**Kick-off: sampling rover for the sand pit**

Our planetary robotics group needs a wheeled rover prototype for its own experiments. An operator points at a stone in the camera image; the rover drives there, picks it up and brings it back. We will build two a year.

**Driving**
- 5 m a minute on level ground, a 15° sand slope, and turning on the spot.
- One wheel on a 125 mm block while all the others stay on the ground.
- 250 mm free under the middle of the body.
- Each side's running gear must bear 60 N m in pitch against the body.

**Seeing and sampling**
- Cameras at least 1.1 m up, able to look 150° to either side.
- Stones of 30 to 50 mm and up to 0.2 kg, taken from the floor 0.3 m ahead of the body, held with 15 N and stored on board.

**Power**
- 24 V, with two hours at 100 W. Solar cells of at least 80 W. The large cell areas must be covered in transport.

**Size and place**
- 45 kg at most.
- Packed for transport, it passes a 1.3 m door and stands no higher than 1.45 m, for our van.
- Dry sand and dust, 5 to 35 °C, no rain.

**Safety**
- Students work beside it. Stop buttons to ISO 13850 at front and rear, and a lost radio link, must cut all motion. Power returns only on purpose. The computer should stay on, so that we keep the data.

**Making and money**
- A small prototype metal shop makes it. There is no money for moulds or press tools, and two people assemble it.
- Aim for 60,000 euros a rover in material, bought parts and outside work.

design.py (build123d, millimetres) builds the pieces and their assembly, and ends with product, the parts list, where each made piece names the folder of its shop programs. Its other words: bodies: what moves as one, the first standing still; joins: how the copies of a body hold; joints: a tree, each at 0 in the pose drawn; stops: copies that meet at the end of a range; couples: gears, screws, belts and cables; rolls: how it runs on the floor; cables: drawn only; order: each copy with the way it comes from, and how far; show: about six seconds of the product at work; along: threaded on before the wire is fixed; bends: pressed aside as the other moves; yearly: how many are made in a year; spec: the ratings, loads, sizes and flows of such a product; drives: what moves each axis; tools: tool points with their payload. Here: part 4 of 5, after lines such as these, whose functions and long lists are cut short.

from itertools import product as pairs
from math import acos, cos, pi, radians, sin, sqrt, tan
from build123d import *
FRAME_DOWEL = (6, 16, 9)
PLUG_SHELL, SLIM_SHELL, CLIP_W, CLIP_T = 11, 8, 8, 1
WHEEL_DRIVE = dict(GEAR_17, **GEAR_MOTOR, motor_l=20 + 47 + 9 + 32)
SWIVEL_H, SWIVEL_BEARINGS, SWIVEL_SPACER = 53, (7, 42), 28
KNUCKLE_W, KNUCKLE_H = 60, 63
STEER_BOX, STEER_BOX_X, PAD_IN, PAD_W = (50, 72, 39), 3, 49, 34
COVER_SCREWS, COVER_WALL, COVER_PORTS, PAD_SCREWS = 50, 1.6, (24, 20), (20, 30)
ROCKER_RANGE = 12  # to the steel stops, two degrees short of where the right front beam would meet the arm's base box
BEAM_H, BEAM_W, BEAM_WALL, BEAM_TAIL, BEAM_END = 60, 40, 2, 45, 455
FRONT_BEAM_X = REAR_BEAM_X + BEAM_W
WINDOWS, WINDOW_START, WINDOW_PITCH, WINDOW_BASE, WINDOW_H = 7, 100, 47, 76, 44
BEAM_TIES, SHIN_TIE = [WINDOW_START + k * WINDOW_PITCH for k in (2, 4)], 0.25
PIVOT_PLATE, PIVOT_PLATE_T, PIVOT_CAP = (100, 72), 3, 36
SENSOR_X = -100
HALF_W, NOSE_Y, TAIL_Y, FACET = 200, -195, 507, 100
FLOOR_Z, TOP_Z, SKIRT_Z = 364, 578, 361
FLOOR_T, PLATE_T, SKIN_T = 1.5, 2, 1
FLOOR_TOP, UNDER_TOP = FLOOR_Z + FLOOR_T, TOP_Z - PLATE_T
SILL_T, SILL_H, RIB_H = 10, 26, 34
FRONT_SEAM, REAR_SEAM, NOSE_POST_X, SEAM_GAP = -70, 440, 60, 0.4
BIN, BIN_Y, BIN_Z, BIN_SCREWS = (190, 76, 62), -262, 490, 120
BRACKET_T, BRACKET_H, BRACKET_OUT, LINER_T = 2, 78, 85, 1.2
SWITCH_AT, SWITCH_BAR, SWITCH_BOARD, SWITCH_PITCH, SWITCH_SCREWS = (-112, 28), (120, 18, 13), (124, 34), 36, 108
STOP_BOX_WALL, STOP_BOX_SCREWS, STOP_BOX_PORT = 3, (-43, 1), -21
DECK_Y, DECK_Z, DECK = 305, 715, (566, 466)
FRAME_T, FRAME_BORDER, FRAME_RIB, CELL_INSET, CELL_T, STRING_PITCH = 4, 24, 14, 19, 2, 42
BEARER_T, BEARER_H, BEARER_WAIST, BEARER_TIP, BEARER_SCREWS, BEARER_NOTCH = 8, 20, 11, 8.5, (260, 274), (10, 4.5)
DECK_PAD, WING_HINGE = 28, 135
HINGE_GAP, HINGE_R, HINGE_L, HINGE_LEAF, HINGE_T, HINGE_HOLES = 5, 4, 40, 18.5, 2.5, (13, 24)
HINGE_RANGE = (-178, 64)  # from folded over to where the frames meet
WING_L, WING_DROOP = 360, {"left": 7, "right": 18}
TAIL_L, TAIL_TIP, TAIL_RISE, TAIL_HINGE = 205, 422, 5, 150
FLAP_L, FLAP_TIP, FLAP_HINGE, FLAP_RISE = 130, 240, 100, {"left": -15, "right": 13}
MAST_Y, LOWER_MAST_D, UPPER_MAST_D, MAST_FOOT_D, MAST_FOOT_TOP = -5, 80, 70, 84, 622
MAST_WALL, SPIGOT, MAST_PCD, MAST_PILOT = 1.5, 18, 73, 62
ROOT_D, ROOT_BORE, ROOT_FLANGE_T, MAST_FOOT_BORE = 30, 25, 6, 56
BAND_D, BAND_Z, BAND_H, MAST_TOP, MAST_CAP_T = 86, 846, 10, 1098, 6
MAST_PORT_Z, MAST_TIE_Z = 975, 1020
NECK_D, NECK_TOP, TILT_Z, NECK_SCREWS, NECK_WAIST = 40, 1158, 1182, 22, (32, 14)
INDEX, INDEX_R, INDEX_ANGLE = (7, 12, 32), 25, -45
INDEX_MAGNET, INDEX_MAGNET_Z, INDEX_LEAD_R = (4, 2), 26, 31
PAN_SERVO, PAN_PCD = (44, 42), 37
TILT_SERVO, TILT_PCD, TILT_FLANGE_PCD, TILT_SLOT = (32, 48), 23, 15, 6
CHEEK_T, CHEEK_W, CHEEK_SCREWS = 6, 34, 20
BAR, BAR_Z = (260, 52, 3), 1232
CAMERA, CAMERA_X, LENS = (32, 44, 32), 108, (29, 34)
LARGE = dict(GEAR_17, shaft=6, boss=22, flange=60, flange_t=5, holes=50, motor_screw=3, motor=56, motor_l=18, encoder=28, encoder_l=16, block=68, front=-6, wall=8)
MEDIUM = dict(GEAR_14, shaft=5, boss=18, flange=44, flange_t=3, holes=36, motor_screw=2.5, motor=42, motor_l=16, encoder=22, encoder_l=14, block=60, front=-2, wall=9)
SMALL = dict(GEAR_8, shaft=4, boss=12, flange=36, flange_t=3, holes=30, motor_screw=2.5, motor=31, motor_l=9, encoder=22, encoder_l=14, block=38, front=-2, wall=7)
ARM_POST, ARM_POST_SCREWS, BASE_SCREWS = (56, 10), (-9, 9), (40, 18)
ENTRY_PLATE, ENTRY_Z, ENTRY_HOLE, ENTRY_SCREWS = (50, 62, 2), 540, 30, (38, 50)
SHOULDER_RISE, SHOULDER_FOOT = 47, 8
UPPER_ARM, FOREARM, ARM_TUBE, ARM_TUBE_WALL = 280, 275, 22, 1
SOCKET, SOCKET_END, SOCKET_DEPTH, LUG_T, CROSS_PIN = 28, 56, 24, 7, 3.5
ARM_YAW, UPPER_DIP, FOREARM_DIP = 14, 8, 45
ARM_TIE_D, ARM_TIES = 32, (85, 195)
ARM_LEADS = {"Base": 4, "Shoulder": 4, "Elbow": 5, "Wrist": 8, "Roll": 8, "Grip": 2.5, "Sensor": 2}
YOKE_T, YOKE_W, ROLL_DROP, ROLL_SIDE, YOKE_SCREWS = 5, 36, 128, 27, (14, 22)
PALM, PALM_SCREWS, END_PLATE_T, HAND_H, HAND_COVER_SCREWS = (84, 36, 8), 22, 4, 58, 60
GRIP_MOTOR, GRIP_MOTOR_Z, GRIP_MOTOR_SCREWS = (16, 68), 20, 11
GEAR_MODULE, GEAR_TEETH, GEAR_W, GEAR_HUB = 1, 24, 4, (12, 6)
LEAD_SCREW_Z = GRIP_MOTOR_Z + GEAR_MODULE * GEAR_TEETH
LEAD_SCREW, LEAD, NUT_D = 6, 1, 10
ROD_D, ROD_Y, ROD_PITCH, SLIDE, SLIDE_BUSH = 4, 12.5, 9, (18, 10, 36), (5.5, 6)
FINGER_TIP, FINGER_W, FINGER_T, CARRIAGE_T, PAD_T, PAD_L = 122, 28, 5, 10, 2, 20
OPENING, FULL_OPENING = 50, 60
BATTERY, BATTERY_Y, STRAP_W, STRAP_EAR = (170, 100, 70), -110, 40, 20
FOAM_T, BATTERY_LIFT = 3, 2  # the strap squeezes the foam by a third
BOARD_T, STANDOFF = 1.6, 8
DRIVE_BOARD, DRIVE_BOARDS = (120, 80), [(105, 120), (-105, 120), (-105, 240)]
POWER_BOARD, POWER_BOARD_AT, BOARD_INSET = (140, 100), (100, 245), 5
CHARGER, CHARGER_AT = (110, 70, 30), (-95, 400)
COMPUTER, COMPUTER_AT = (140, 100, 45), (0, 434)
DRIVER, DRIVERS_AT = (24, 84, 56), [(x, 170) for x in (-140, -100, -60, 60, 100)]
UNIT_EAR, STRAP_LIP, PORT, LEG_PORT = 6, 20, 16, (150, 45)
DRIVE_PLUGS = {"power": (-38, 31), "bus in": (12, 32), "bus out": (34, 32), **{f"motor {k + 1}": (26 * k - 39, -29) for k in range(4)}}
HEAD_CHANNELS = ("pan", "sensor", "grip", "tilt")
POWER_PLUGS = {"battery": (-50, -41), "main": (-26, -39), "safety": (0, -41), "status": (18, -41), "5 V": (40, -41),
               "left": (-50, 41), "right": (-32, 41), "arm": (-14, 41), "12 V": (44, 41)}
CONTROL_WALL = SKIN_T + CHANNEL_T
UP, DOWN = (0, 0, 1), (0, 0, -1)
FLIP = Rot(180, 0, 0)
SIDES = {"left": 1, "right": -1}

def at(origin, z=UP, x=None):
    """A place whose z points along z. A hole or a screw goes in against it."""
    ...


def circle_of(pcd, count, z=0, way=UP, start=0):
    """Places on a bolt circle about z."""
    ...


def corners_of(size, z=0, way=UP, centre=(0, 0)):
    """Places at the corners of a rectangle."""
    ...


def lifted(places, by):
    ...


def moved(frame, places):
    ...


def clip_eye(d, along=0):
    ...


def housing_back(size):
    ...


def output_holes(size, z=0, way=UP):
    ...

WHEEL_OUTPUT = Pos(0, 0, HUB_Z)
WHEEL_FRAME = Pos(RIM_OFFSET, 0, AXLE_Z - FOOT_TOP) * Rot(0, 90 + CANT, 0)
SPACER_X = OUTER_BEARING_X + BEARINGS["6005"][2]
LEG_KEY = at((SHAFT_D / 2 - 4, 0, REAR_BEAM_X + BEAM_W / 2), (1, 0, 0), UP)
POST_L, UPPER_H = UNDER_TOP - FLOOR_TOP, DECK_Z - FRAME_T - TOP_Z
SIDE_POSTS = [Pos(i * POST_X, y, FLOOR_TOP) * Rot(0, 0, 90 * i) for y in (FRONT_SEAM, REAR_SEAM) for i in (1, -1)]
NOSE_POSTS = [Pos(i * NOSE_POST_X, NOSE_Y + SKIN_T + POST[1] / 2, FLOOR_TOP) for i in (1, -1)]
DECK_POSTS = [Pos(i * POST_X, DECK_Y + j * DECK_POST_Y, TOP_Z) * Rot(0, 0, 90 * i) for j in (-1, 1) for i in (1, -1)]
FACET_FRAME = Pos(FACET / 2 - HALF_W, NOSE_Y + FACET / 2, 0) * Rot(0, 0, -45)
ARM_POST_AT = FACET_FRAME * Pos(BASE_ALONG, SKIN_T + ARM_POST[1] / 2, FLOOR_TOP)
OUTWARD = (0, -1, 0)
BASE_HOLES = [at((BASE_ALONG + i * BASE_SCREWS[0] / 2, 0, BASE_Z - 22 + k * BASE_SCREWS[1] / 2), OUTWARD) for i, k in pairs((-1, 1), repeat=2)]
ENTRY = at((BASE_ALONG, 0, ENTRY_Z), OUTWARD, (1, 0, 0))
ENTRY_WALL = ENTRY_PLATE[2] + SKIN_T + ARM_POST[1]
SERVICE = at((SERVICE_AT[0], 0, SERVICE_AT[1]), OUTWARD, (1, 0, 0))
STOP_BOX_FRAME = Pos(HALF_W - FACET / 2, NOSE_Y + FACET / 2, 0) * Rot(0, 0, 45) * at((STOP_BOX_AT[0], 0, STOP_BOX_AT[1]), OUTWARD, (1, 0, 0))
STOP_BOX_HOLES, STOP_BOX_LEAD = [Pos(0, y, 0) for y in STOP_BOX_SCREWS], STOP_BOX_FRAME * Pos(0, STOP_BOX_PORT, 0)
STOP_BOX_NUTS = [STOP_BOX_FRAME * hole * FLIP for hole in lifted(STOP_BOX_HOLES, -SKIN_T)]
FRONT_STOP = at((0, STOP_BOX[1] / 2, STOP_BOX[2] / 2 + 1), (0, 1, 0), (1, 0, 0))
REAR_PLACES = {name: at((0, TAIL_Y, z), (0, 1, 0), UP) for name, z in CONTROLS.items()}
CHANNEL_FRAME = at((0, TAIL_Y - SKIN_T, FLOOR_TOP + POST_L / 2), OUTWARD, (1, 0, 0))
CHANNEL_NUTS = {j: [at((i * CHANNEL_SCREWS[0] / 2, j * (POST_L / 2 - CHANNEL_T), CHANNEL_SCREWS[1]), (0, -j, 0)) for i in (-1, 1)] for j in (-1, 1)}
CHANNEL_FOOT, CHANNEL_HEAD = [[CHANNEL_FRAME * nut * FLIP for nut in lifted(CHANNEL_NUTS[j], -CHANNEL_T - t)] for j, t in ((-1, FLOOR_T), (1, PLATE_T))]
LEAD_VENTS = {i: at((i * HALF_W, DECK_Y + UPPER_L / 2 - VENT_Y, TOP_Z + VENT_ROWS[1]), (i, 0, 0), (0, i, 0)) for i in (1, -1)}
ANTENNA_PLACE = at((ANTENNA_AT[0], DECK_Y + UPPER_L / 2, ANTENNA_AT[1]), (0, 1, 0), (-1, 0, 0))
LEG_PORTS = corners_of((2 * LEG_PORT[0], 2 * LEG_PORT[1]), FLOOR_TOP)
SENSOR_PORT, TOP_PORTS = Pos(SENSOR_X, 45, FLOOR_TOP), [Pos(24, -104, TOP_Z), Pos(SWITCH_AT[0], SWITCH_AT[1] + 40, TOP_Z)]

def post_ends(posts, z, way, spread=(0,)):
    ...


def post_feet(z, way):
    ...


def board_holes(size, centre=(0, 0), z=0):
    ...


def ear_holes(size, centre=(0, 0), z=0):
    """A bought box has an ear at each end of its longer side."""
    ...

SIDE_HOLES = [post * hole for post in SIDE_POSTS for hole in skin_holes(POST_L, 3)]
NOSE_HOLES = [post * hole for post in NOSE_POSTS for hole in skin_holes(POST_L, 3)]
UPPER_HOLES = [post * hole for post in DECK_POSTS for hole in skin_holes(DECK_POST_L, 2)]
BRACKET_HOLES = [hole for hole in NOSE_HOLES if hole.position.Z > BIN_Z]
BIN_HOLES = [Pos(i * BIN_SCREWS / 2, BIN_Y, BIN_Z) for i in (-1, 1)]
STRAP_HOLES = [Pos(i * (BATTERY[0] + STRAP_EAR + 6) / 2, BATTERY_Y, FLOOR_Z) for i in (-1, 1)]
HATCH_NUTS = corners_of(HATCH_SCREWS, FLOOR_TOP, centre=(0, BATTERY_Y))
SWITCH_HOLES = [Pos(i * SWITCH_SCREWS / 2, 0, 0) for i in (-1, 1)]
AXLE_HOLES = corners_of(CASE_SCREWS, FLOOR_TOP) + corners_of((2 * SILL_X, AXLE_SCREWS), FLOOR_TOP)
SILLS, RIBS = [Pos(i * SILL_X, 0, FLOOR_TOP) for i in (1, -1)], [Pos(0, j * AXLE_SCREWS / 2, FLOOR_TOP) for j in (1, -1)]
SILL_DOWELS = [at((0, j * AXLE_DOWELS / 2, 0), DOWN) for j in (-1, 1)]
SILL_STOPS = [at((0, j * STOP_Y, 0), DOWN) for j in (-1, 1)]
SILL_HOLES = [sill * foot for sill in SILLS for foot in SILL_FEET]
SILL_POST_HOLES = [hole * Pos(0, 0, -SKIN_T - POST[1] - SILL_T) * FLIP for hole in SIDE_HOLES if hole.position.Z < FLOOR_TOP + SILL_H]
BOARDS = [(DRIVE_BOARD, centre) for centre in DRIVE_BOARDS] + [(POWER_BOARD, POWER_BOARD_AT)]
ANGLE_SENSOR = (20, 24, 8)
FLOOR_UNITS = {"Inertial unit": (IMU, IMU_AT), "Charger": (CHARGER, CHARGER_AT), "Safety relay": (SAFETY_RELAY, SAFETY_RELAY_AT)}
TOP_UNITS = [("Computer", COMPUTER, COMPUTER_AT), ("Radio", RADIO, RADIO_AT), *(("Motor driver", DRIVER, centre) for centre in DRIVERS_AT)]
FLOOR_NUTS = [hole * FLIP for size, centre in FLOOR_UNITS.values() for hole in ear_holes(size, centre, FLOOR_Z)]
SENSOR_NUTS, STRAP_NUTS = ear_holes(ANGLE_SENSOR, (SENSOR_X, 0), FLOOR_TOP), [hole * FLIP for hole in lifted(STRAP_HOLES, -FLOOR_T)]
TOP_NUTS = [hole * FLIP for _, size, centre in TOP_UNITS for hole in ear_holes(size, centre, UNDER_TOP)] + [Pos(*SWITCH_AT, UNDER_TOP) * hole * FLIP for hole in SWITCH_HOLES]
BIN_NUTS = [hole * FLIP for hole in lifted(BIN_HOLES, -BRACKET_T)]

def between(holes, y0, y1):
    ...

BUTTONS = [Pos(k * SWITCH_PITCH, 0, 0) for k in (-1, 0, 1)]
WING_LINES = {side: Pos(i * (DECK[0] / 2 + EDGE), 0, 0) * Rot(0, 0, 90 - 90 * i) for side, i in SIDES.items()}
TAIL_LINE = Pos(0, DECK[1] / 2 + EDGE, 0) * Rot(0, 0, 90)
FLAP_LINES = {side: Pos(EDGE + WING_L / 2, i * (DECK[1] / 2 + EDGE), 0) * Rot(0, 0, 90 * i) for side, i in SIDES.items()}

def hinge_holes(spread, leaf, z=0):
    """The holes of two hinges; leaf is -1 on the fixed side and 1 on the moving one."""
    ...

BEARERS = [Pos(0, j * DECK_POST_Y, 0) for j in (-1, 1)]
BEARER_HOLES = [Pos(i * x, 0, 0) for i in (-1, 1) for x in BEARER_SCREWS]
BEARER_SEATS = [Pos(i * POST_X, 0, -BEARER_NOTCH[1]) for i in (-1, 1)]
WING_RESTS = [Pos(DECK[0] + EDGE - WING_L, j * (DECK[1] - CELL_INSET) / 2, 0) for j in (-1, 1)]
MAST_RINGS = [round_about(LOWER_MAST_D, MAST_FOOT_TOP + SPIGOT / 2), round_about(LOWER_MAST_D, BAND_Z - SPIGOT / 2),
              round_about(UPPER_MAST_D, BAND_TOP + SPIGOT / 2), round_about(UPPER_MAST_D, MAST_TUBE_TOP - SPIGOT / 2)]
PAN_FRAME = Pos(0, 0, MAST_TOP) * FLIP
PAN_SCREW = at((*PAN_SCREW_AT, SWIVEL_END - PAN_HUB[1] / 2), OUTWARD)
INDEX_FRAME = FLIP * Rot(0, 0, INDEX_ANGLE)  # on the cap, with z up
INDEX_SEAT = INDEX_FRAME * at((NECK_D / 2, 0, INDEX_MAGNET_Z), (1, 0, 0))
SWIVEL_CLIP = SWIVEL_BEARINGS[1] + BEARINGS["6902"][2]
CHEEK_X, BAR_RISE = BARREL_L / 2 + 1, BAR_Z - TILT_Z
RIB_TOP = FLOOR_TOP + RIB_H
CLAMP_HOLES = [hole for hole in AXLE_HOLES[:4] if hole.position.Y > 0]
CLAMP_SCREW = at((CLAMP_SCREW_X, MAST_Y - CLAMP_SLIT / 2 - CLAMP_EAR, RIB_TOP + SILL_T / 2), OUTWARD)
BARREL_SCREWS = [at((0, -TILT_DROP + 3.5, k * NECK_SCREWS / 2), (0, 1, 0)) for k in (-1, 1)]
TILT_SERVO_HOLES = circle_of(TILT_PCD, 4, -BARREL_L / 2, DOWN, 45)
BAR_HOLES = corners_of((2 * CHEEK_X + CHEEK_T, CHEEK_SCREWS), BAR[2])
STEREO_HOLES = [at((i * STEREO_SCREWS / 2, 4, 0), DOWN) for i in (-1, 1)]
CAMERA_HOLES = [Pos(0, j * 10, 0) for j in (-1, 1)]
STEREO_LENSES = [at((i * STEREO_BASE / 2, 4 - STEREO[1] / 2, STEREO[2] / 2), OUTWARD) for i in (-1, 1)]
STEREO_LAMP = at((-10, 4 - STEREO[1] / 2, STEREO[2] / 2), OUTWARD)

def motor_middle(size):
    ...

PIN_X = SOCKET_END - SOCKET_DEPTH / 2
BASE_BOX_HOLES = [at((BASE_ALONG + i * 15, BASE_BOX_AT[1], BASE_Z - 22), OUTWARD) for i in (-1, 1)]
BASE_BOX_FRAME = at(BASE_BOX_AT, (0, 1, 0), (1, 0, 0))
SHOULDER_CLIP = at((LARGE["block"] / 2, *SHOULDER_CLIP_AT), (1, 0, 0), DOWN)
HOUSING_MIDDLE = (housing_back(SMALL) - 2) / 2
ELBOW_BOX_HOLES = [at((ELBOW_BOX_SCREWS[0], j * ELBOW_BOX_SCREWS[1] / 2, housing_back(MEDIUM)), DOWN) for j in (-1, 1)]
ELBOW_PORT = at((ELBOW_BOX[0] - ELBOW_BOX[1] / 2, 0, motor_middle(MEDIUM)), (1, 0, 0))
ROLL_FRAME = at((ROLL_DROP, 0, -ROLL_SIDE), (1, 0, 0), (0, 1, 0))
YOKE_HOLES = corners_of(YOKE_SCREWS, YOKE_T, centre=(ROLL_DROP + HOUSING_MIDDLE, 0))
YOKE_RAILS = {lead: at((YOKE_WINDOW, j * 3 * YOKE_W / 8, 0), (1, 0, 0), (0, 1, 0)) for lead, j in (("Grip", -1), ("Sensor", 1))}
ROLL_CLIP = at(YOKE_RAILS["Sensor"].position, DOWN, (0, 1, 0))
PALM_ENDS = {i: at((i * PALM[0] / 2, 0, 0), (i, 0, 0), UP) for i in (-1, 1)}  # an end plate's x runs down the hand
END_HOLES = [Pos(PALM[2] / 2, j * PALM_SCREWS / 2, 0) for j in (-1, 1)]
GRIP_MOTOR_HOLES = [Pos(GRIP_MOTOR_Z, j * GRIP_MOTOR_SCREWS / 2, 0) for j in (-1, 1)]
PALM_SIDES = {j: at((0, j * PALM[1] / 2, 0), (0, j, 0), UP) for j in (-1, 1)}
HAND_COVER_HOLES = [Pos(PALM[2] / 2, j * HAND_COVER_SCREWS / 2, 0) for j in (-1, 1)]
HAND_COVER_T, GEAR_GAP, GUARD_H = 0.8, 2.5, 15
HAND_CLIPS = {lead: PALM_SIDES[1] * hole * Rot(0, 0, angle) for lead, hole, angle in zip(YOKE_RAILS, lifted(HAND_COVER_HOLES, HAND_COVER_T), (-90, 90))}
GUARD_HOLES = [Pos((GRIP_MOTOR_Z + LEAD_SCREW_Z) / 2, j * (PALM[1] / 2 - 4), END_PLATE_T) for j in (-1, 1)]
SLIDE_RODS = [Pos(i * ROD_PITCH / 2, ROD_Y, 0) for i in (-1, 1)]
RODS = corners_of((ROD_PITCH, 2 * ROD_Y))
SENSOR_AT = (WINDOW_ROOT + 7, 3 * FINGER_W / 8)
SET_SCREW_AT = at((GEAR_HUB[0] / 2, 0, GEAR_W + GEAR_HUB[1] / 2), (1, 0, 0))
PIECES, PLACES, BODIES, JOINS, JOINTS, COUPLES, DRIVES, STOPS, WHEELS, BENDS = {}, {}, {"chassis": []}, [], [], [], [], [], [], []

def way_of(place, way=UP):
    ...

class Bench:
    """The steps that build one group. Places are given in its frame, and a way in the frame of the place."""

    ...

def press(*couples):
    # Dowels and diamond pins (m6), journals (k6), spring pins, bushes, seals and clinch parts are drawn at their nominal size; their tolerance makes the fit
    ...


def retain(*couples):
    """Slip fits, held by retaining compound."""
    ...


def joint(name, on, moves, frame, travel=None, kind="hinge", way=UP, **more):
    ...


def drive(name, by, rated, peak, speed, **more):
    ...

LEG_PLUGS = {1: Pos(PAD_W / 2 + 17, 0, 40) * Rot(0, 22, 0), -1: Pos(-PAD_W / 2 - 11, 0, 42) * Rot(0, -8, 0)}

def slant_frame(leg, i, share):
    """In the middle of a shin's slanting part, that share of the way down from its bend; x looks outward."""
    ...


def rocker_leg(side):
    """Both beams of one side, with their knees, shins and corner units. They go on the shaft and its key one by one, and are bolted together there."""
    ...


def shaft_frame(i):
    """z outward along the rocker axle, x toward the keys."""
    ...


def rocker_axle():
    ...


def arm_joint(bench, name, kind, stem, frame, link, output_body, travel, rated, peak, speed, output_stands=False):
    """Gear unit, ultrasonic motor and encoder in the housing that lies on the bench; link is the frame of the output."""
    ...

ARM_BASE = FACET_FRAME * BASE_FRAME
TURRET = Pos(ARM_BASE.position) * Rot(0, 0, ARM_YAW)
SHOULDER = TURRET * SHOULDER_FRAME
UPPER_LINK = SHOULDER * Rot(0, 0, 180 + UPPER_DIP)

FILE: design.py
ELBOW_LUG = UPPER_LINK * Pos(UPPER_ARM, 0, 0) * Rot(0, 0, 180)
ELBOW = UPPER_LINK * Pos(UPPER_ARM, 0, 0) * Rot(0, 0, FOREARM_DIP - UPPER_DIP)
WRIST = ELBOW * Pos(FOREARM, 0, 2 * HOUSING_MIDDLE) * Rot(0, 180, 0)
YOKE = WRIST * Rot(0, 0, 180 - (90 - FOREARM_DIP))
ROLL = YOKE * ROLL_FRAME
ARM_TIE = at((0, (ARM_TUBE - ARM_TIE_D) / 2, 0), (1, 0, 0), UP)
# In-line plugs: of the grip motor and the finger sensor on the wrist, and of all seven arm leads behind the entry
HAND_PLUGS = {lead: YOKE * rail * Pos(0, YOKE_T + 1 + SLIM_SHELL / 2, 0) for lead, rail in YOKE_RAILS.items()}
ENTRY_ANGLES = (270, 200, 135, 70, 5, 322, 304)
ENTRY_PLUGS = [FACET_FRAME * ENTRY * Rot(0, 0, angle) * Pos(26, 0, -70) for angle in (255, 200, 135, 75, 20, 335, 295)]


def hand():
    bench = Bench("hand", "hand", ROLL)
    bench.put("Palm")
    bench.screws("Cap", 3, 10, output_holes(SMALL, PALM[2] - 3.2))
    across = at((0, 0, LEAD_SCREW_Z), (1, 0, 0), UP)
    slide = Bench("finger set", "hand", ROLL)
    half_tooth = Rot(0, 0, 180 / GEAR_TEETH)
    screw = slide.copy("Lead screw", across * half_tooth, "lead screw")
    places = {i: at((i * (OPENING / 2 + PAD_T), 0, LEAD_SCREW_Z), (i, 0, 0), UP) for i in (1, -1)}
    bodies = {1: "first finger", -1: "second finger"}
    nuts = {i: slide.copy("Lead nut", places[i], bodies[i]) for i in places}
    slide.step([screw, *nuts.values()])
    fingers, pads, plates = {}, {}, {}
    for i, place in places.items():
        finger = Bench(f"{bodies[i]} set", bodies[i], ROLL * place)
        fingers[i] = finger.put("Finger")
        for mouths in (lifted(SLIDE_RODS, CARRIAGE_T), [rod * FLIP for rod in lifted(SLIDE_RODS, CARRIAGE_T - SLIDE[2])]):
            finger.pressed("Slide bush", mouths, fingers[i], SLIDE_BUSH[1])
        slide.take(finger, place, travel=90)
        retain((fingers[i], nuts[i]))
        pads[i] = slide.put("Finger pad", place, DOWN, 20, bodies[i], (fingers[i], "glue"))
    slide.put("Finger sensor", places[1], travel=20, body=bodies[1], join=(fingers[1], "glue"))
    rods = [slide.put("Guide rod", across * rod, travel=110) for rod in lifted(RODS, -PALM[0] / 2 - END_PLATE_T)]
    for i, end in PALM_ENDS.items():
        side = Bench(f"hand end {i + 2}", "hand", ROLL * end)
        plates[i] = side.put("End plate" if i > 0 else "Lead plate")
        rings = side.bearing("684", Pos(LEAD_SCREW_Z, 0, 0), "lead screw", None, travel=20)
        if i > 0:
            motor = side.unit([("Grip motor", None), ("Grip motor shaft", "grip rotor")], Pos(GRIP_MOTOR_Z, 0, 0), DOWN, 30)
            side.screws("Cap", 2, 6, lifted(GRIP_MOTOR_HOLES, END_PLATE_T))
        else:
            side.put("Hand grommet", Pos(GRIP_MOTOR_Z, 0, END_PLATE_T), travel=20, join=(plates[i], "snap"))
        slide.take(side, end)
        retain((rings[1], plates[i]))
        press((rings[0], screw))
    retain(*((rod, plates[1]) for rod in rods))  # the other plate slips off
    bench.take(slide)
    bench.screws("Cap", 3, 8, [end * hole for end in PALM_ENDS.values() for hole in lifted(END_HOLES, END_PLATE_T)])
    gears = []
    for z, body, turned in ((GRIP_MOTOR_Z, "grip rotor", Location()), (LEAD_SCREW_Z, "lead screw", half_tooth)):
        place = PALM_ENDS[1] * Pos(z, 0, END_PLATE_T + GEAR_GAP) * turned
        gears.append(bench.put("Grip gear", place, travel=20, body=body))
        bench.screws("Set", 3, 4, [place * SET_SCREW_AT * Pos(0, 0, -0.5)], body)
    bench.put("Gear guard", PALM_ENDS[1], travel=30)
    bench.screws("Cap", 2.5, 8, moved(PALM_ENDS[1], lifted(GUARD_HOLES, 4)))
    for side in PALM_SIDES.values():
        cover = bench.put("Hand cover", side, travel=30)
        brush = bench.put("Brush strip", side, travel=30, join=(cover, "glue"))
        BENDS.extend([brush, finger] for finger in fingers.values())
    bench.screws("Button", 2.5, 5, moved(PALM_SIDES[-1], lifted(HAND_COVER_HOLES, HAND_COVER_T)))
    for lead, place in HAND_CLIPS.items():
        bench.clip(lead, place, "Cap", 2.5, 8)
    bench.tie("Finger tie", places[1] * at((SENSOR_AT[0], -SENSOR_AT[1], 0), (1, 0, 0), (0, 1, 0)), fingers[1], body=bodies[1])
    shut, wide = -OPENING / 2, (FULL_OPENING - OPENING) / 2
    joint("grip", "hand", bodies[1], ROLL * places[1], [shut, wide], "slide")
    joint("second finger", "hand", bodies[-1], ROLL * places[-1], [shut, wide], "slide")
    joint("lead screw", "hand", "lead screw", ROLL * across)
    joint("grip rotor", "hand", "grip rotor", ROLL * PALM_ENDS[1] * Pos(GRIP_MOTOR_Z, 0, 0))
    COUPLES.extend([{"follows": "lead screw", "drive": "grip", "ratio": -360 / LEAD, "between": [screw, nuts[1]], "unit": True},
                    {"follows": "second finger", "drive": "lead screw", "ratio": -LEAD / 360, "between": [nuts[-1], screw], "unit": True},
                    {"follows": "grip rotor", "drive": "lead screw", "ratio": -1, "between": gears}])
    STOPS.extend([{"joint": "grip", "at": shut, "between": [pads[1], pads[-1]]}, {"joint": "grip", "at": wide, "between": [fingers[1], plates[1]]}])
    # The pads lie 68 from slides 36 long: 15 N takes 0.04 N m of the motor's 0.09 at a friction of 0.2, and 0.06 at 0.4; 30 N takes 0.08
    drive("grip", motor, 15, 30, 7)
    return bench


def arm():
    base = Bench("arm")
    base.put("Base housing", ARM_BASE)
    arm_joint(base, "arm base", "Large", "Large", ARM_BASE, TURRET, "turret", [-80 - ARM_YAW, 100 - ARM_YAW], 5, 18, 15)
    base.dowelled("Shoulder housing", LARGE, TURRET, SHOULDER, (0, 1, 0), 30, "turret")
    base.body = "turret"
    base.screws("Cap", 5, 16, moved(TURRET, output_holes(LARGE, SHOULDER_FOOT)))
    arm_joint(base, "shoulder", "Large", "Large", SHOULDER, UPPER_LINK, "upper arm", [-130 - UPPER_DIP, 30 - UPPER_DIP], 12, 18, 15)
    base.clip("Shoulder", SHOULDER * SHOULDER_CLIP, "Button", 3, 8)

    upper = Bench("upper link", "upper arm")
    lug = upper.dowelled("Shoulder lug", LARGE, UPPER_LINK, UPPER_LINK)
    tube = upper.put("Upper arm tube", UPPER_LINK * at((SOCKET_END - SOCKET_DEPTH, 0, SOCKET / 2), (1, 0, 0), (0, 1, 0)), join=(lug, "glue"))
    far_lug = upper.dowelled("Elbow lug", MEDIUM, ELBOW_LUG, ELBOW_LUG, (-1, 0, 0), join=(tube, "glue"))
    for frame, socket in ((UPPER_LINK, lug), (ELBOW_LUG, far_lug)):
        upper.pressed("Cross pin", [frame * Pos(PIN_X, 0, SOCKET)], socket, SOCKET)
    for x in ARM_TIES:
        upper.tie("Arm tie", UPPER_LINK * Pos(x, 0, SOCKET / 2) * ARM_TIE, tube)
    base.take(upper, SHOULDER, travel=40)
    base.screws("Cap", 5, 16, moved(UPPER_LINK, output_holes(LARGE, LUG_T)), "upper arm")

    fore = Bench("forearm link", "forearm")
    housing = fore.put("Elbow housing", ELBOW)
    tube = fore.put("Forearm tube", ELBOW * at((SOCKET_END - SOCKET_DEPTH, 0, HOUSING_MIDDLE), (1, 0, 0), (0, 1, 0)), join=(housing, "glue"))
    far_housing = fore.put("Forearm housing", WRIST, (-1, 0, 0), join=(tube, "glue"))
    for frame, socket in ((ELBOW, housing), (WRIST, far_housing)):
        fore.pressed("Cross pin", [frame * Pos(PIN_X, 0, HOUSING_MIDDLE + SOCKET / 2)], socket, SOCKET)
    for x in ARM_TIES:
        fore.tie("Arm tie", ELBOW * Pos(x, 0, HOUSING_MIDDLE) * ARM_TIE, tube)
    bend = FOREARM_DIP - UPPER_DIP
    arm_joint(fore, "elbow", "Elbow", "Medium", ELBOW, ELBOW_LUG, "upper arm", [-135 - bend, 135 - bend], 6, 12, 15, output_stands=True)
    lid = Bench("elbow lid", "forearm", ELBOW)
    cover = lid.put("Elbow cover")
    lid.put("Cover grommet", ELBOW_PORT, travel=20, join=(cover, "snap"))
    fore.take(lid, ELBOW, DOWN, 60)
    fore.screws("Cap", 2.5, 8, moved(ELBOW, lifted(ELBOW_BOX_HOLES, 4)))
    arm_joint(fore, "wrist pitch", "Wrist", "Small", WRIST, YOKE, "wrist", [-100 + 90 - FOREARM_DIP, 100 + 90 - FOREARM_DIP], 2, 4.5, 15)

    wrist = Bench("wrist link", "wrist")
    wrist.put("Roll housing", ROLL)
    arm_joint(wrist, "wrist roll", "Roll", "Small", ROLL, ROLL, "hand", [-150, 150], 0.5, 3, 30)
    yoke = wrist.put("Wrist yoke", YOKE, travel=20)
    wrist.screws("Cap", 3, 10, moved(YOKE, YOKE_HOLES))
    wrist.clip("Roll", YOKE * ROLL_CLIP, "Button", 3, 6)
    wrist.steps += hand().steps
    for lead, rail in YOKE_RAILS.items():
        plug = wrist.put(f"{lead} plug", HAND_PLUGS[lead], (0, 1, 0), 20)
        for half in (-1, 1):
            wrist.tie("Wrist tie", YOKE * rail * Pos(0, 0, 6.5 * half), yoke, plug)
    fore.take(wrist, YOKE, travel=20)
    fore.screws("Cap", 3, 10, moved(YOKE, output_holes(SMALL, YOKE_T)), "wrist")
    base.take(fore, ELBOW, DOWN, 40)
    base.screws("Cap", 4, 14, moved(ELBOW_LUG, output_holes(MEDIUM, LUG_T)), "upper arm")
    return base


MAST = Pos(0, MAST_Y, 0)
TILT = MAST * at((0, 0, TILT_Z), (1, 0, 0), (0, 1, 0))
HEAD = MAST * Pos(0, 0, BAR_Z)
HEAD_PLUGS = [at((-40, 50, 1153), (-3, 2, -1)), at((-42, 60, 1122), (3, -1, 2))]


def mast():
    pan = Bench("pan", "chassis", MAST * PAN_FRAME)
    cap = pan.put("Mast cap")
    pan.put("Swivel seal", way=DOWN, travel=20, join=(cap, "press"))
    low = pan.bearing("6902", Pos(0, 0, SWIVEL_BEARINGS[0]), "neck", None)
    pan.put("Swivel spacer", Pos(0, 0, SWIVEL_BEARINGS[1] - SWIVEL_SPACER))
    high = pan.bearing("6902", Pos(0, 0, SWIVEL_BEARINGS[1]), "neck", None)
    press((low[1], cap), (high[1], cap))
    neck = pan.put("Neck", way=DOWN, travel=90, body="neck")
    retain((low[0], neck), (high[0], neck))
    pan.put("Circlip 15", Pos(0, 0, SWIVEL_CLIP), travel=30, body="neck", join=(neck, "snap"))
    servo = pan.unit([("Pan servo", None), ("Pan output", "neck")], travel=40)
    pan.screws("Cap", 3, 50, circle_of(PAN_PCD, 4, SWIVEL_H + PAN_SERVO[1], start=45))
    pan.screws("Cap", 4, 12, [PAN_SCREW], "neck")
    JOINS.append([servo[1], neck, "clamp"])
    pan.put("Index magnet", INDEX_SEAT * Pos(0, 0, -INDEX_MAGNET[1] - 0.2), travel=20, body="neck", join=(neck, "glue"))
    eared(pan, "Index sensor", INDEX, INDEX_FRAME * Pos(INDEX_R, 0, 0), 8)
    joint("pan", "chassis", "neck", MAST * Pos(0, 0, MAST_TOP - SWIVEL_H / 2), [-170, 170])
    drive("pan", servo, 1.5, 3, 30)

    pan.frame, pan.body = TILT, "neck"
    barrel = pan.put("Tilt barrel", way=(0, 1, 0), travel=20)
    pan.screws("Cap", 4, 10, BARREL_SCREWS)
    servo = pan.unit([("Tilt servo", None), ("Tilt flange", "head")], travel=70)
    pan.screws("Cap", 3, 8, lifted(TILT_SERVO_HOLES, -3.2))
    joint("tilt", "neck", "head", TILT, [-30, 70])
    drive("tilt", servo, 1.5, 3, 30)
    pan.body = "head"
    pan.put("Drive cheek", Pos(0, 0, CHEEK_X), travel=20)
    pan.screws("Cap", 3, 12, circle_of(TILT_FLANGE_PCD, 4, CHEEK_X + CHEEK_T, start=45))
    far = Bench("far cheek", "head", TILT * Pos(0, 0, -CHEEK_X - CHEEK_T))
    plate = far.put("Bearing cheek")
    rings = far.bearing("688", Pos(0, 0, 0.5), "neck", None, DOWN, 20)
    retain((rings[1], plate))
    press((rings[0], barrel))
    pan.take(far, way=DOWN, travel=30)
    pan.frame = HEAD
    pan.put("Camera bar", travel=20)
    pan.screws("Countersunk", 3, 8, BAR_HOLES)
    for i in (-1, 1):
        pan.put("Camera", Pos(i * CAMERA_X, 0, 0), DOWN, 20)
        pan.screws("Button", 3, 8, moved(Pos(i * CAMERA_X, 0, BAR[2]), CAMERA_HOLES))
    parts = [("Stereo camera", Location()), *(("Stereo lens", lens) for lens in STEREO_LENSES), ("Status lamp", STEREO_LAMP)]
    pan.step([pan.copy(piece, Pos(0, 0, BAR[2]) * place) for piece, place in parts], travel=20)
    pan.screws("Button", 4, 8, STEREO_HOLES)

    pan.frame = Location()
    for plug in HEAD_PLUGS:
        pan.put("Head plug", plug, (0, 1, 0), 20, "neck")  # hangs in its lead; listed with the neck

    column = Bench("mast", "chassis", MAST)
    column.put("Mast foot")
    for piece, holes in zip(("Lower mast", "Mast coupling", "Upper mast"), MAST_RINGS):
        tube = column.put(piece, travel=40)
        column.screws("Button", 3, 5, holes)
    column.put("Mast grommet", way=(0, 1, 0), travel=20, join=(tube, "snap"))
    column.take(pan, travel=120)
    column.screws("Button", 3, 5, MAST_RINGS[3])
    column.tie("Mast tie", Pos(0, 3, MAST_TIE_Z) * Rot(0, 0, 45), tube)
    return column


def hinged(bench, name, on, line, angle, spread, piece, turned=False):
    """A solar frame on two torque hinges; line is the hinge line at the height of its axis. Gives the frame's own place."""
    swung, kind = line * Rot(0, angle, 0), "Flap" if piece == "Flap frame" else "Wing"
    frame = bench.put(piece, swung * (Pos(0, 0, -HINGE_R) * FLIP if turned else Pos(0, 0, -HINGE_R - FRAME_T)), (1, 0, 0), 30, name)
    for i in (-1, 1):
        leaves = [bench.copy(f"{kind} fixed leaf", line * Pos(0, i * spread, 0), on), bench.copy(f"{kind} moving leaf", swung * Pos(0, i * spread, 0), name)]
        bench.step(leaves, line, travel=30)
    bench.screws("Button", 3, 6, moved(line, hinge_holes(spread, -1, HINGE_T - HINGE_R)), on)
    bench.screws("Button", 3, 6, moved(swung, hinge_holes(spread, 1, HINGE_T - HINGE_R)), name)
    joint(name, on, name, line * Pos(0, spread, 0), [limit - angle for limit in HINGE_RANGE], way=(0, 1, 0), holds_by=leaves)
    return swung, frame


def solar_deck(bench):
    centre, level = Pos(0, DECK_Y, DECK_Z), Pos(0, DECK_Y, DECK_Z + HINGE_R)
    bearers = moved(centre * Pos(0, 0, -FRAME_T), BEARERS)
    for bearer in bearers:
        bench.put("Deck bearer", bearer, travel=40)
    bench.screws("Cap", 4, 25, [bearer * hole for bearer in bearers for hole in BEARER_SEATS])
    frame = bench.put("Deck frame", centre * Pos(0, 0, -FRAME_T), travel=30)
    bench.screws("Cap", 3, 12, [bearer * hole * FLIP for bearer in bearers for hole in lifted(BEARER_HOLES, -BEARER_TIP)])
    bench.put("Deck cells", centre, travel=30, join=(frame, "glue"))
    panels = {"deck": centre}

    def unfold(name, on, line, angle, spread, piece, cells, turned=False):
        swung, frame = hinged(bench, name, on, line, angle, spread, piece, turned)
        panels[name] = swung * Pos(0, 0, -HINGE_R)
        bench.put(cells, panels[name], travel=30, body=name, join=(frame, "glue"))
        if piece == "Wing frame":
            for rest in WING_RESTS:
                bench.put("Wing rest", panels[name] * rest, travel=20, body=name, join=(frame, "glue"))
        return swung

    unfold("tail panel", "chassis", level * TAIL_LINE, -TAIL_RISE, TAIL_HINGE, "Tail frame", "Tail cells")
    for side, i in SIDES.items():
        wing = unfold(f"{side} wing", "chassis", level * WING_LINES[side], WING_DROOP[side], WING_HINGE, "Wing frame", "Wing cells", i < 0)
        unfold(f"{side} flap", f"{side} wing", wing * FLAP_LINES[side], -FLAP_RISE[side], FLAP_HINGE, "Flap frame", f"{side.capitalize()} flap cells", i < 0)
        JOINTS[-2]["after"] = {f"{side} flap": FLAP_RISE[side] + 15}  # a wing folds over once its flap hangs
    return panels

def eared(bench, piece, size, place, length=5):
    bench.put(piece, place)
    bench.screws("Button", 3, length, moved(place, ear_holes(size, z=2)))


def top_deck():
    top = Bench("top")
    plate = top.put("Top plate")
    top.nuts(3, TOP_NUTS, plate)
    for port in TOP_PORTS:
        top.put("Top grommet", port, travel=20, join=(plate, "snap"))
    top.take(mast(), travel=30)
    top.put("Mast root", MAST, DOWN, 30)
    top.screws("Cap", 5, 16, moved(MAST, circle_of(MAST_PCD, 6, UNDER_TOP - ROOT_FLANGE_T, DOWN)))
    for post in DECK_POSTS:
        top.put("Deck post", post, travel=20)
    top.screws("Cap", 4, 10, post_ends(DECK_POSTS, -PLATE_T, DOWN))
    for piece, size, centre in TOP_UNITS:
        eared(top, piece, size, Pos(*centre, TOP_Z), 6)
    place = Pos(*SWITCH_AT, TOP_Z + 3)
    top.step([top.copy("Board spacer", place * hole * Pos(0, 0, -3)) for hole in SWITCH_HOLES], travel=20)
    board = top.put("Switch board", place, travel=20)
    for button in BUTTONS:
        top.put("Button", place * Pos(0, 0, BOARD_T) * button, travel=20, join=(board, "solder"))
    top.put("Switch bar", place * Pos(0, 0, BOARD_T), travel=30)
    top.screws("Button", 3, 20, moved(place, lifted(SWITCH_HOLES, BOARD_T + SWITCH_BAR[2] - 2)))
    return top


# Over the battery, in leads that are slack enough to follow it out through the floor
BATTERY_PLUGS = {i: at((i * 34, BATTERY_Y, FLOOR_Z + BATTERY[2] + 50), (0, 1, 0)) for i in (1, -1)}


def rover():
    bench = Bench("rover")
    floor = bench.put("Floor")
    standoffs = [bench.copy("Standoff", hole) for size, centre in BOARDS for hole in board_holes(size, centre, FLOOR_Z)]
    bench.step(standoffs, way=DOWN, travel=20)
    press(*((standoff, floor) for standoff in standoffs))
    for size, places in ((3, FLOOR_NUTS), (3, SENSOR_NUTS), (4, HATCH_NUTS)):
        bench.nuts(size, places, floor)
    for port in (*LEG_PORTS, SENSOR_PORT):
        bench.put("Floor grommet", port, travel=20, join=(floor, "snap"))
    for side, sill in zip(SIDES, SILLS):
        aside = Bench(f"{side} sill", frame=sill)
        aside.pin_pair(SILL_DOWELS, aside.put("Sill"), FRAME_DOWEL[2])
        bench.take(aside, travel=20)
    bench.screws("Button", 4, 8, lifted(SILL_HOLES, FLOOR_T))
    rests = []
    for k, sill in enumerate(SILLS):
        for place in moved(sill, lifted(SILL_STOPS, FLOOR_T)):
            rests.append(bench.put("Rest button", place, travel=20, join=(f"Sill-{k + 1}", "glue")))
            bench.put("Buffer", place, travel=20, join=(floor, "glue"))
    eared(bench, "Angle sensor", ANGLE_SENSOR, Pos(SENSOR_X, 0, FLOOR_Z) * FLIP)
    for rib in RIBS:
        bench.put("Cross rib", rib, travel=40)
    bench.take(rocker_axle(), way=DOWN, travel=60)
    clamp = bench.put("Mast clamp", travel=20)
    bench.screws("Cap", 5, 45, lifted([hole for hole in AXLE_HOLES if hole not in CLAMP_HOLES], RIB_H))
    bench.screws("Cap", 5, 55, lifted(CLAMP_HOLES, RIB_H + SILL_T))
    bench.screws("Cap", 5, 30, [CLAMP_SCREW])  # drawn tight through the battery's opening, once the mast stands
    for post in SIDE_POSTS + NOSE_POSTS:
        bench.put("Body post", post, travel=40)
    arm_post = bench.put("Arm post", ARM_POST_AT, travel=20)
    bench.screws("Button", 4, 8, post_feet(-FLOOR_T, DOWN))
    bench.screws("Cap", 3, 14, SILL_POST_HOLES)

    nose = Bench("nose")
    panel = nose.put("Nose panel")
    nose.nuts(3, STOP_BOX_NUTS, panel)
    nose.put("Nose grommet", STOP_BOX_LEAD, travel=20, join=(panel, "snap"))
    box = Bench("stop box", frame=STOP_BOX_FRAME)
    box.put("Stop box")
    box.put("Stop button", FRONT_STOP)
    nut = box.copy("Stop button nut", FRONT_STOP * Pos(0, 0, -STOP_BOX_WALL - 5))
    box.steps.append({"put": [nut], "path": [way_of(STOP_BOX_FRAME, move) for move in ((0, -34, 0), (0, 0, -50))]})
    nose.take(box, STOP_BOX_FRAME, travel=30)
    nose.screws("Cap", 3, 8, moved(STOP_BOX_FRAME, lifted(STOP_BOX_HOLES, 4)))
    nose.put("Service socket", FACET_FRAME * SERVICE, travel=30)
    nose.put("Service socket nut", FACET_FRAME * SERVICE * Pos(0, 0, -SKIN_T - 3), DOWN, 30)
    bench.take(nose, way=OUTWARD, travel=160)
    bench.screws("Button", 3, 6, between(SIDE_HOLES, NOSE_Y, FRONT_SEAM) + [hole for hole in NOSE_HOLES if hole.position.Z < BIN_Z])
    shelf = Bench("shelf")
    shelf.nuts(3, BIN_NUTS, shelf.put("Bin bracket"))
    bench.take(shelf, way=OUTWARD, travel=30)
    bench.screws("Button", 3, 8, lifted(BRACKET_HOLES, BRACKET_T))
    bench.put("Sample bin", Pos(0, BIN_Y, BIN_Z), travel=30)
    bench.put("Bin liner", Pos(0, BIN_Y, BIN_Z), travel=80)
    bench.screws("Button", 3, 6, lifted(BIN_HOLES, SKIN_T + LINER_T))
    bench.put("Entry plate", FACET_FRAME * ENTRY, travel=20)
    bench.screws("Button", 3, 8, moved(FACET_FRAME * ENTRY, corners_of(ENTRY_SCREWS, ENTRY_PLATE[2])))
    bench.put("Entry grommet", FACET_FRAME * ENTRY * Pos(0, 0, ENTRY_PLATE[2]), travel=30, join=(arm_post, "snap"))
    bench.take(arm(), FACET_FRAME, OUTWARD, 100)
    bench.screws("Cap", 5, 20, [FACET_FRAME * hole * Pos(0, 0, -SKIN_T - ARM_POST[1]) * FLIP for hole in BASE_HOLES])
    bench.put("Base box", FACET_FRAME * BASE_BOX_FRAME, DOWN, 100)
    bench.screws("Button", 3, 6, moved(FACET_FRAME, BASE_BOX_HOLES))

    for name, plug in zip(ARM_LEADS, ENTRY_PLUGS):
        bench.put(f"{name} plug", plug, DOWN, 20)  # hangs in its lead; listed with the body
    bench.steps.append({"put": [bench.copy("Entry tie", FACET_FRAME * ENTRY * Pos(0, 0, ENTRY_PLATE[2] - ENTRY_WALL - 4.3))], "in_place": "tied"})

    for piece, (size, centre) in FLOOR_UNITS.items():
        eared(bench, piece, size, Pos(*centre, FLOOR_TOP))
    for piece, (size, centre) in zip(("Drive board", "Drive board", "Head board", "Power board"), BOARDS):
        bench.put(piece, Pos(*centre, FLOOR_Z + STANDOFF), travel=30)
        bench.screws("Button", 3, 6, board_holes(size, centre, FLOOR_Z + STANDOFF + BOARD_T))

    for port in LEG_PORTS:  # drawn tight on the leads above the grommet, as their strain relief
        bench.steps.append({"put": [bench.copy("Relief tie", port * Pos(0, 0, 4.3))], "in_place": "tied"})

    bench.take(top_deck(), travel=200)
    bench.screws("Button", 4, 8, post_feet(POST_L + PLATE_T, UP))
    JOINS.append([clamp, "Mast root-1", "clamp"])

    pack, battery = Bench("battery pack"), Pos(0, BATTERY_Y, FLOOR_Z)
    hatch = pack.put("Battery hatch")
    pack.nuts(4, STRAP_NUTS, hatch)
    pack.put("Battery foam", battery, travel=20, join=(hatch, "glue"))
    pack.put("Battery", battery * Pos(0, 0, BATTERY_LIFT), travel=20)
    pack.put("Battery strap", battery, travel=90)
    pack.screws("Button", 4, 5, lifted(STRAP_HOLES, SKIN_T))
    bench.take(pack, way=DOWN)
    bench.screws("Button", 4, 8, [nut * FLIP for nut in lifted(HATCH_NUTS, -2 * FLOOR_T)])
    for piece, plug in zip(("Battery plug", "Charge plug"), BATTERY_PLUGS.values()):
        bench.put(piece, plug, travel=20)  # hangs in its lead; listed with the body

    rear = Bench("rear")
    channel = rear.put("Control channel", CHANNEL_FRAME)
    for places in CHANNEL_NUTS.values():
        rear.nuts(3, moved(CHANNEL_FRAME, places), channel)
    panel = rear.put("Rear panel", way=(0, 1, 0), travel=80)
    for piece, name, nut in (("Stop button", "stop", 5), ("Reset button", "reset", 3), ("Bench socket", "jack", 2)):
        rear.put(piece, REAR_PLACES[name])
        rear.put(f"{piece} nut", REAR_PLACES[name] * Pos(0, 0, -CONTROL_WALL - nut), DOWN)
    rear.put("Main switch", REAR_PLACES["main"], travel=40, join=(panel, "snap"))
    bench.take(rear, way=(0, 1, 0))
    bench.screws("Button", 3, 6, CHANNEL_FOOT + CHANNEL_HEAD)
    ends = []
    for turn_by in (0, 180):
        about_body, about_deck = [Pos(0, y, 0) * Rot(0, 0, turn_by) * Pos(0, -y, 0) for y in ((FRONT_SEAM + REAR_SEAM) / 2, DECK_Y)]
        bench.put("Side panel", about_body, (1, 0, 0), 30)
        ends.append(bench.put("Upper end", about_deck, UP, 160))
        bench.put("Upper side", about_deck, (1, 0, 0), 30)
    bench.screws("Button", 3, 6, between(SIDE_HOLES, FRONT_SEAM, TAIL_Y) + UPPER_HOLES)
    bench.put("Antenna", ANTENNA_PLACE, travel=20, join=(ends[1], "glue"))
    for vent in LEAD_VENTS.values():
        bench.put("Vent edging", vent, travel=20, join=(ends[1], "snap"))

    legs = {}
    for k, (side, i) in enumerate(SIDES.items()):
        frame, body = shaft_frame(i), f"{side} rocker"
        bench.put("Rocker spacer", frame * Pos(0, 0, SPACER_X), travel=140, body=body)
        bench.put("Leg key", frame * LEG_KEY, travel=20, body=body, join=(f"Rocker shaft-{k + 1}", "press"))
        rocker, pins, legs[side] = rocker_leg(side)
        bench.steps += rocker.steps
        cap = frame * Pos(0, 0, FRONT_BEAM_X + BEAM_W / 2 + PIVOT_PLATE_T)
        bench.put("Pivot cap", cap, travel=20, body=body)
        bench.screws("Button", 6, 20, [cap * Pos(0, 0, 7)], body)
        BENDS.extend([f"Buffer-{2 * k + n}", pin] for n, pin in enumerate(pins, 1))
        if i > 0:
            STOPS.extend({"joint": body, "at": j * ROCKER_RANGE, "between": [pin, rest]} for j, pin, rest in zip((-1, 1), pins, rests))
    return bench.steps, legs, solar_deck(bench)


ORDER, LEGS, PANELS = rover()

# ---------------------------------------------------------------- cables

GREY, SILVER, DARK, RED, YELLOW = "#5c6068 rubber", "#aab6cc plastic", "black rubber", "#b8261c plastic", "#c9a227 plastic"
CABLES = []


def via(body, frame, *points):
    return [(body, (frame * Pos(*point)).position) for point in points]


def fixed(*points):
    return via("chassis", Location(), *points)


def cable(d, finish, *runs):
    """A lead through those points. At each it follows the nearer of its two neighbours most."""
    stations = [station for run in runs for station in run]
    points = [point for _, point in stations]
    pulls = [Vector(), *((b - a) / (b - a).length ** 2 for a, b in zip(points, points[1:])), Vector()]
    through = [[body, [round(v, 2) for v in point], [round(v, 3) for v in (pulls[k] + pulls[k + 1]).normalized()]] for k, (body, point) in enumerate(stations)]
    CABLES.append({"d": d, "finish": finish, "through": through})


def plug(centre, place):
    """Up from a plug of a board on the floor."""
    return via("chassis", Pos(*centre, FLOOR_Z + STANDOFF + BOARD_T) * Pos(*place, 0), (0, 0, 0), (0, 0, 20))


def out_of(body, place, end):
    """From one end of an in-line plug."""
    return via(body, place, (0, 0, 17 * end), (0, 0, 24 * end))


def drive_plug(board, name):
    return plug(DRIVE_BOARDS[board], DRIVE_PLUGS[name])


def head_plug(name):
    return drive_plug(2, f"motor {HEAD_CHANNELS.index(name) + 1}")


def power_plug(name):
    return plug(POWER_BOARD_AT, POWER_PLUGS[name])


def end_of(size, centre, z, way, along=0):
    """Out from the front (-1) or back (1) of a bought box."""
    return via("chassis", Pos(centre[0] + along, centre[1] + way * size[1] / 2, z), (0, 0, 0), (0, 14 * way, 0))


def charger(along):
    return end_of(CHARGER, CHARGER_AT, FLOOR_TOP + 16, -1, along)[::-1]


def computer(along, z=22):
    """Up through the top plate, into the computer's front."""
    x, y = COMPUTER_AT[0] + along, COMPUTER_AT[1] - COMPUTER[1] / 2
    return fixed((x, y - 80, TOP_Z - 40), (x, y - 45, TOP_Z + z - 14)) + end_of(COMPUTER, COMPUTER_AT, TOP_Z + z, -1, along)[::-1]


def driver(k, z):
    """From the back of an arm motor's driver, down through the top plate."""
    x, y = DRIVERS_AT[k][0], DRIVERS_AT[k][1] + DRIVER[1] / 2
    return end_of(DRIVER, DRIVERS_AT[k], TOP_Z + z, 1) + fixed((x, y + z + 26, TOP_Z - 10))


def leg_leads(side, leg):
    """The wheel's lead runs along the inner edge of the beam, the steering's along the outer one."""
    i, end, name, body = SIDES[side], leg["end"], f"{side} {leg['name']}", f"{side} rocker"
    beam, base, steered = LEGS[side][leg["name"]]
    knuckle, slant, e, chord = f"{name} knuckle", slant_frame(leg, i, SHIN_TIE), -i * end, -(BEAM_H + WINDOW_H) / 4
    port = Pos(i * LEG_PORT[0], end * LEG_PORT[1], FLOOR_TOP)
    for k, d in ((-1, 5), (1, 4)):
        start = drive_plug(0 if i > 0 else 1, f"motor {2 + (end > 0) + (k > 0) * end}")
        down = via("chassis", port, (2.8 * k, 24 * (end < 0), 70), (2.8 * k, 0, 14), (2.8 * k, 0, -16), (i * 20, end * (32 + 4 * k), -66 - 8 * k))
        edge, face = k * i * end * (BEAM_W / 2 + 3), k * (PAD_W / 2 + 5.5)
        across = [(112, -46, 0), (150, chord - 8, 1.25 * edge)] if k > 0 else [(140, chord - 6, 1.5 * edge)]
        along = via(body, beam, *across, (BEAM_TIES[0], chord, edge), (sum(BEAM_TIES) / 2, chord - 2, 1.15 * edge), (BEAM_TIES[1], chord, edge),
                    (385, chord - (6 if end < 0 else 2), 1.1 * edge))
        x, z, wall = STEER_BOX_X - k * COVER_PORTS[0] / 2, KNUCKLE_H + COVER_PORTS[1], STEER_BOX[1] / 2
        grommet = via(knuckle, steered, (x, e * (wall + 14), z), (x, e * (wall + 3), z), (x, e * (wall - 5), z))
        if k > 0:
            loop = via(body, base, (-50, e * 36, 96), (-44, e * 74, 98), (-18, e * 80, 88)) + grommet + via(knuckle, steered, (-6, e * 9, z + 4))
        else:
            loop = via(body, base, (-92, e * 22, 46), (-64, e * 74, 44), (-8, e * 96, 70)) + grommet + via(knuckle, steered, (18, e * 9, 68), (18.5, e * 2, 50))
            loop += via(knuckle, steered * WHEEL_FRAME * WHEEL_OUTPUT, (0, 0, housing_back(WHEEL_DRIVE) - WHEEL_DRIVE["motor_l"]))
        cable(d, SILVER, start, down, along, out_of(body, slant * LEG_PLUGS[k], 1)[::-1])
        cable(d, SILVER, out_of(body, slant * LEG_PLUGS[k], -1), via(body, slant, (face, 0, 4), (face, 0, -4), (face + 2 * k, 0, -14)), loop)


def entry(lead, finish):
    """Lays an arm lead from its driver to its plug. Gives the way on from there, out through the nose facet."""
    k, d = list(ARM_LEADS).index(lead), ARM_LEADS[lead]
    u, v = 8.2 * cos(radians(ENTRY_ANGLES[k])), 8.2 * sin(radians(ENTRY_ANGLES[k]))
    start = driver(k, 40) + fixed((DRIVERS_AT[k][0] - 6, 200, 515 + v)) if k < 5 else head_plug(lead.lower()) + fixed((-70, 120, 500))
    cable(d, finish, start, fixed((2 * u - 62, 20, ENTRY_Z + 2 * v - 6)), out_of("chassis", ENTRY_PLUGS[k], -1)[::-1])
    return d, finish, out_of("chassis", ENTRY_PLUGS[k], 1) + via("chassis", FACET_FRAME * ENTRY, (u, v, -16), (u, v, 6))


def bundle(body, frame, z, angle, sag):
    """Through both ties of an arm tube, at that angle from its top."""
    ring = lambda x, r: (x, -r * cos(radians(angle)), z + r * sin(radians(angle)))
    return via(body, frame, ring(ARM_TIES[0] - 12, 17), ring(ARM_TIES[0], 15.2), ring(sum(ARM_TIES) / 2, 15.2 + sag), ring(ARM_TIES[1], 15.2), ring(ARM_TIES[1] + 12, 18))


def through_clip(body, place, lead, way):
    return via(body, place, *(clip_eye(ARM_LEADS[lead], way * along) for along in (-CLIP_W / 2 - 1, -CLIP_W / 2, CLIP_W / 2, CLIP_W / 2 + 1)))


def arm_leads():
    """Each lead is held on both sides of every loop, and once more on the link of its motor or sensor."""
    large, medium, small = [motor_middle(size) for size in (LARGE, MEDIUM, SMALL)]
    upper = lambda angle, sag: via("turret", TURRET, (32 + angle / 4, -36, 132)) + bundle("upper arm", UPPER_LINK, SOCKET / 2, angle, sag)
    loop = lambda r, z: via("upper arm", ELBOW_LUG, (0.75 * r, 0.6 * r, z)) + via("forearm", ELBOW, (0, -r, z), (0.85 * r, -0.65 * r, z - 16))
    cable(*entry("Base", DARK), via("chassis", ARM_BASE, (0, 50, 36), (0, 46, -6), (0, 46, large + 14), (0, LARGE["motor"] / 2, large)))
    cable(*entry("Shoulder", RED), via("turret", SHOULDER, (44, 56, 30), (42, 84, 2), (38, 58, -22)), through_clip("turret", SHOULDER * SHOULDER_CLIP, "Shoulder", -1),
          via("turret", SHOULDER, (45, -2, -19), (56, -13, -31), (53, -10, large + 2), (41, -3, large - 1), (LARGE["motor"] / 2, 0, large)))
    # The elbow's lead crosses the joint with the bundle, and turns back from the forearm's first tie
    tied = [(ARM_TIES[0] + x, -2.3, HOUSING_MIDDLE - 13.3) for x in (-3, 3)]
    cable(*entry("Elbow", DARK), upper(-36, 3), via("upper arm", ELBOW_LUG, (58, 50, 6)),
          via("forearm", ELBOW, (-44, -68, 4), (4, -82, 0), (50, -52, -18), (62, -16, -29), *tied, (105, -6, -35), (113, -15, -50), (99, -23, -63), (78, -17, -59), (56, -2, medium - 2)),
          via("forearm", ELBOW * ELBOW_PORT, (0, 0, 3), (0, 0, -4)), via("forearm", ELBOW, (MEDIUM["motor"] / 2, 0, medium)))
    cable(*entry("Wrist", DARK), upper(-2, 12), loop(72, 14), bundle("forearm", ELBOW, HOUSING_MIDDLE, -16, 16),
          via("forearm", WRIST, (62, -22, -34), (44, -6, small - 4), (SMALL["motor"] / 2, 0, small)))
    cable(*entry("Roll", DARK), upper(31, 4), loop(68, 26), bundle("forearm", ELBOW, HOUSING_MIDDLE, 18, 3),
          via("forearm", WRIST, (46, -40, -19), (14, -62, -16)), via("wrist", YOKE, (0, 56, -12), (28, 30, -7)), through_clip("wrist", YOKE * ROLL_CLIP, "Roll", 1),
          via("wrist", ROLL, (20, 17, small - 12), (12, 10, small)))
    over = {"Grip": [(-36, 44, 8), (-4, 32, 18), (16, -4, 16)], "Sensor": [(-34, 50, 10), (0, 46, 16), (20, 20, 12)]}
    for lead, finish, shift in (("Grip", RED, 0), ("Sensor", YELLOW, 2.6)):
        cable(*entry(lead, finish), upper(58 + 4 * shift, 2), loop(54 - shift, 34), bundle("forearm", ELBOW, HOUSING_MIDDLE, -44 - 4 * shift, 2),
              via("wrist", YOKE, *over[lead]), out_of("wrist", HAND_PLUGS[lead], -1)[::-1])
    # From each plug a loop lies beside the roll housing, long enough to wind half round it
    roll = lambda lead, i: (out_of("wrist", HAND_PLUGS[lead], 1) + via("wrist", ROLL, (i * 26, 38, -36), (i * 46, 20, -50), (i * 52, -10, -56))
                            + via("hand", ROLL, (i * 52, -28, -34), (i * 48, -8, -16), (i * 40, 14, -13)) + through_clip("hand", ROLL * HAND_CLIPS[lead], lead, -i))
    cable(ARM_LEADS["Grip"], RED, roll("Grip", -1),
          via("hand", ROLL, (-44, 22, 19), (-58, 17, 21), (-61, 6, GRIP_MOTOR_Z), (-51, 0, GRIP_MOTOR_Z), (-48, 0, GRIP_MOTOR_Z), (PALM[0] / 2 - GRIP_MOTOR[1], 0, GRIP_MOTOR_Z)))
    x, y, z = OPENING / 2 + PAD_T + FINGER_T + ARM_LEADS["Sensor"] / 2, SENSOR_AT[1], LEAD_SCREW_Z + SENSOR_AT[0]
    cable(ARM_LEADS["Sensor"], YELLOW, roll("Sensor", 1), via("hand", ROLL, (44, 24, 22), (56, 24, 42), (48, 20, 61)),
          via("first finger", ROLL, (x + 9, y + 2, z - 11), (x, y, z - 2.5), (x, y, z + 3), (x, y - 2, z + 12), (x, 0, z + 17), (x, 2 - y, z + 12), (x, -y, z + 5)))


def down_the_root(x, y):
    """Through the mast's root, and out by the window of the rear rib."""
    return via("chassis", MAST, (x, y, TOP_Z + 10), (x, y, TOP_Z - 10), (x, y, RIB_TOP + 20), (x, y, RIB_TOP), (x, 24, RIB_TOP - 17 + y / 2), (x, 46, RIB_TOP - 16 + y / 2))
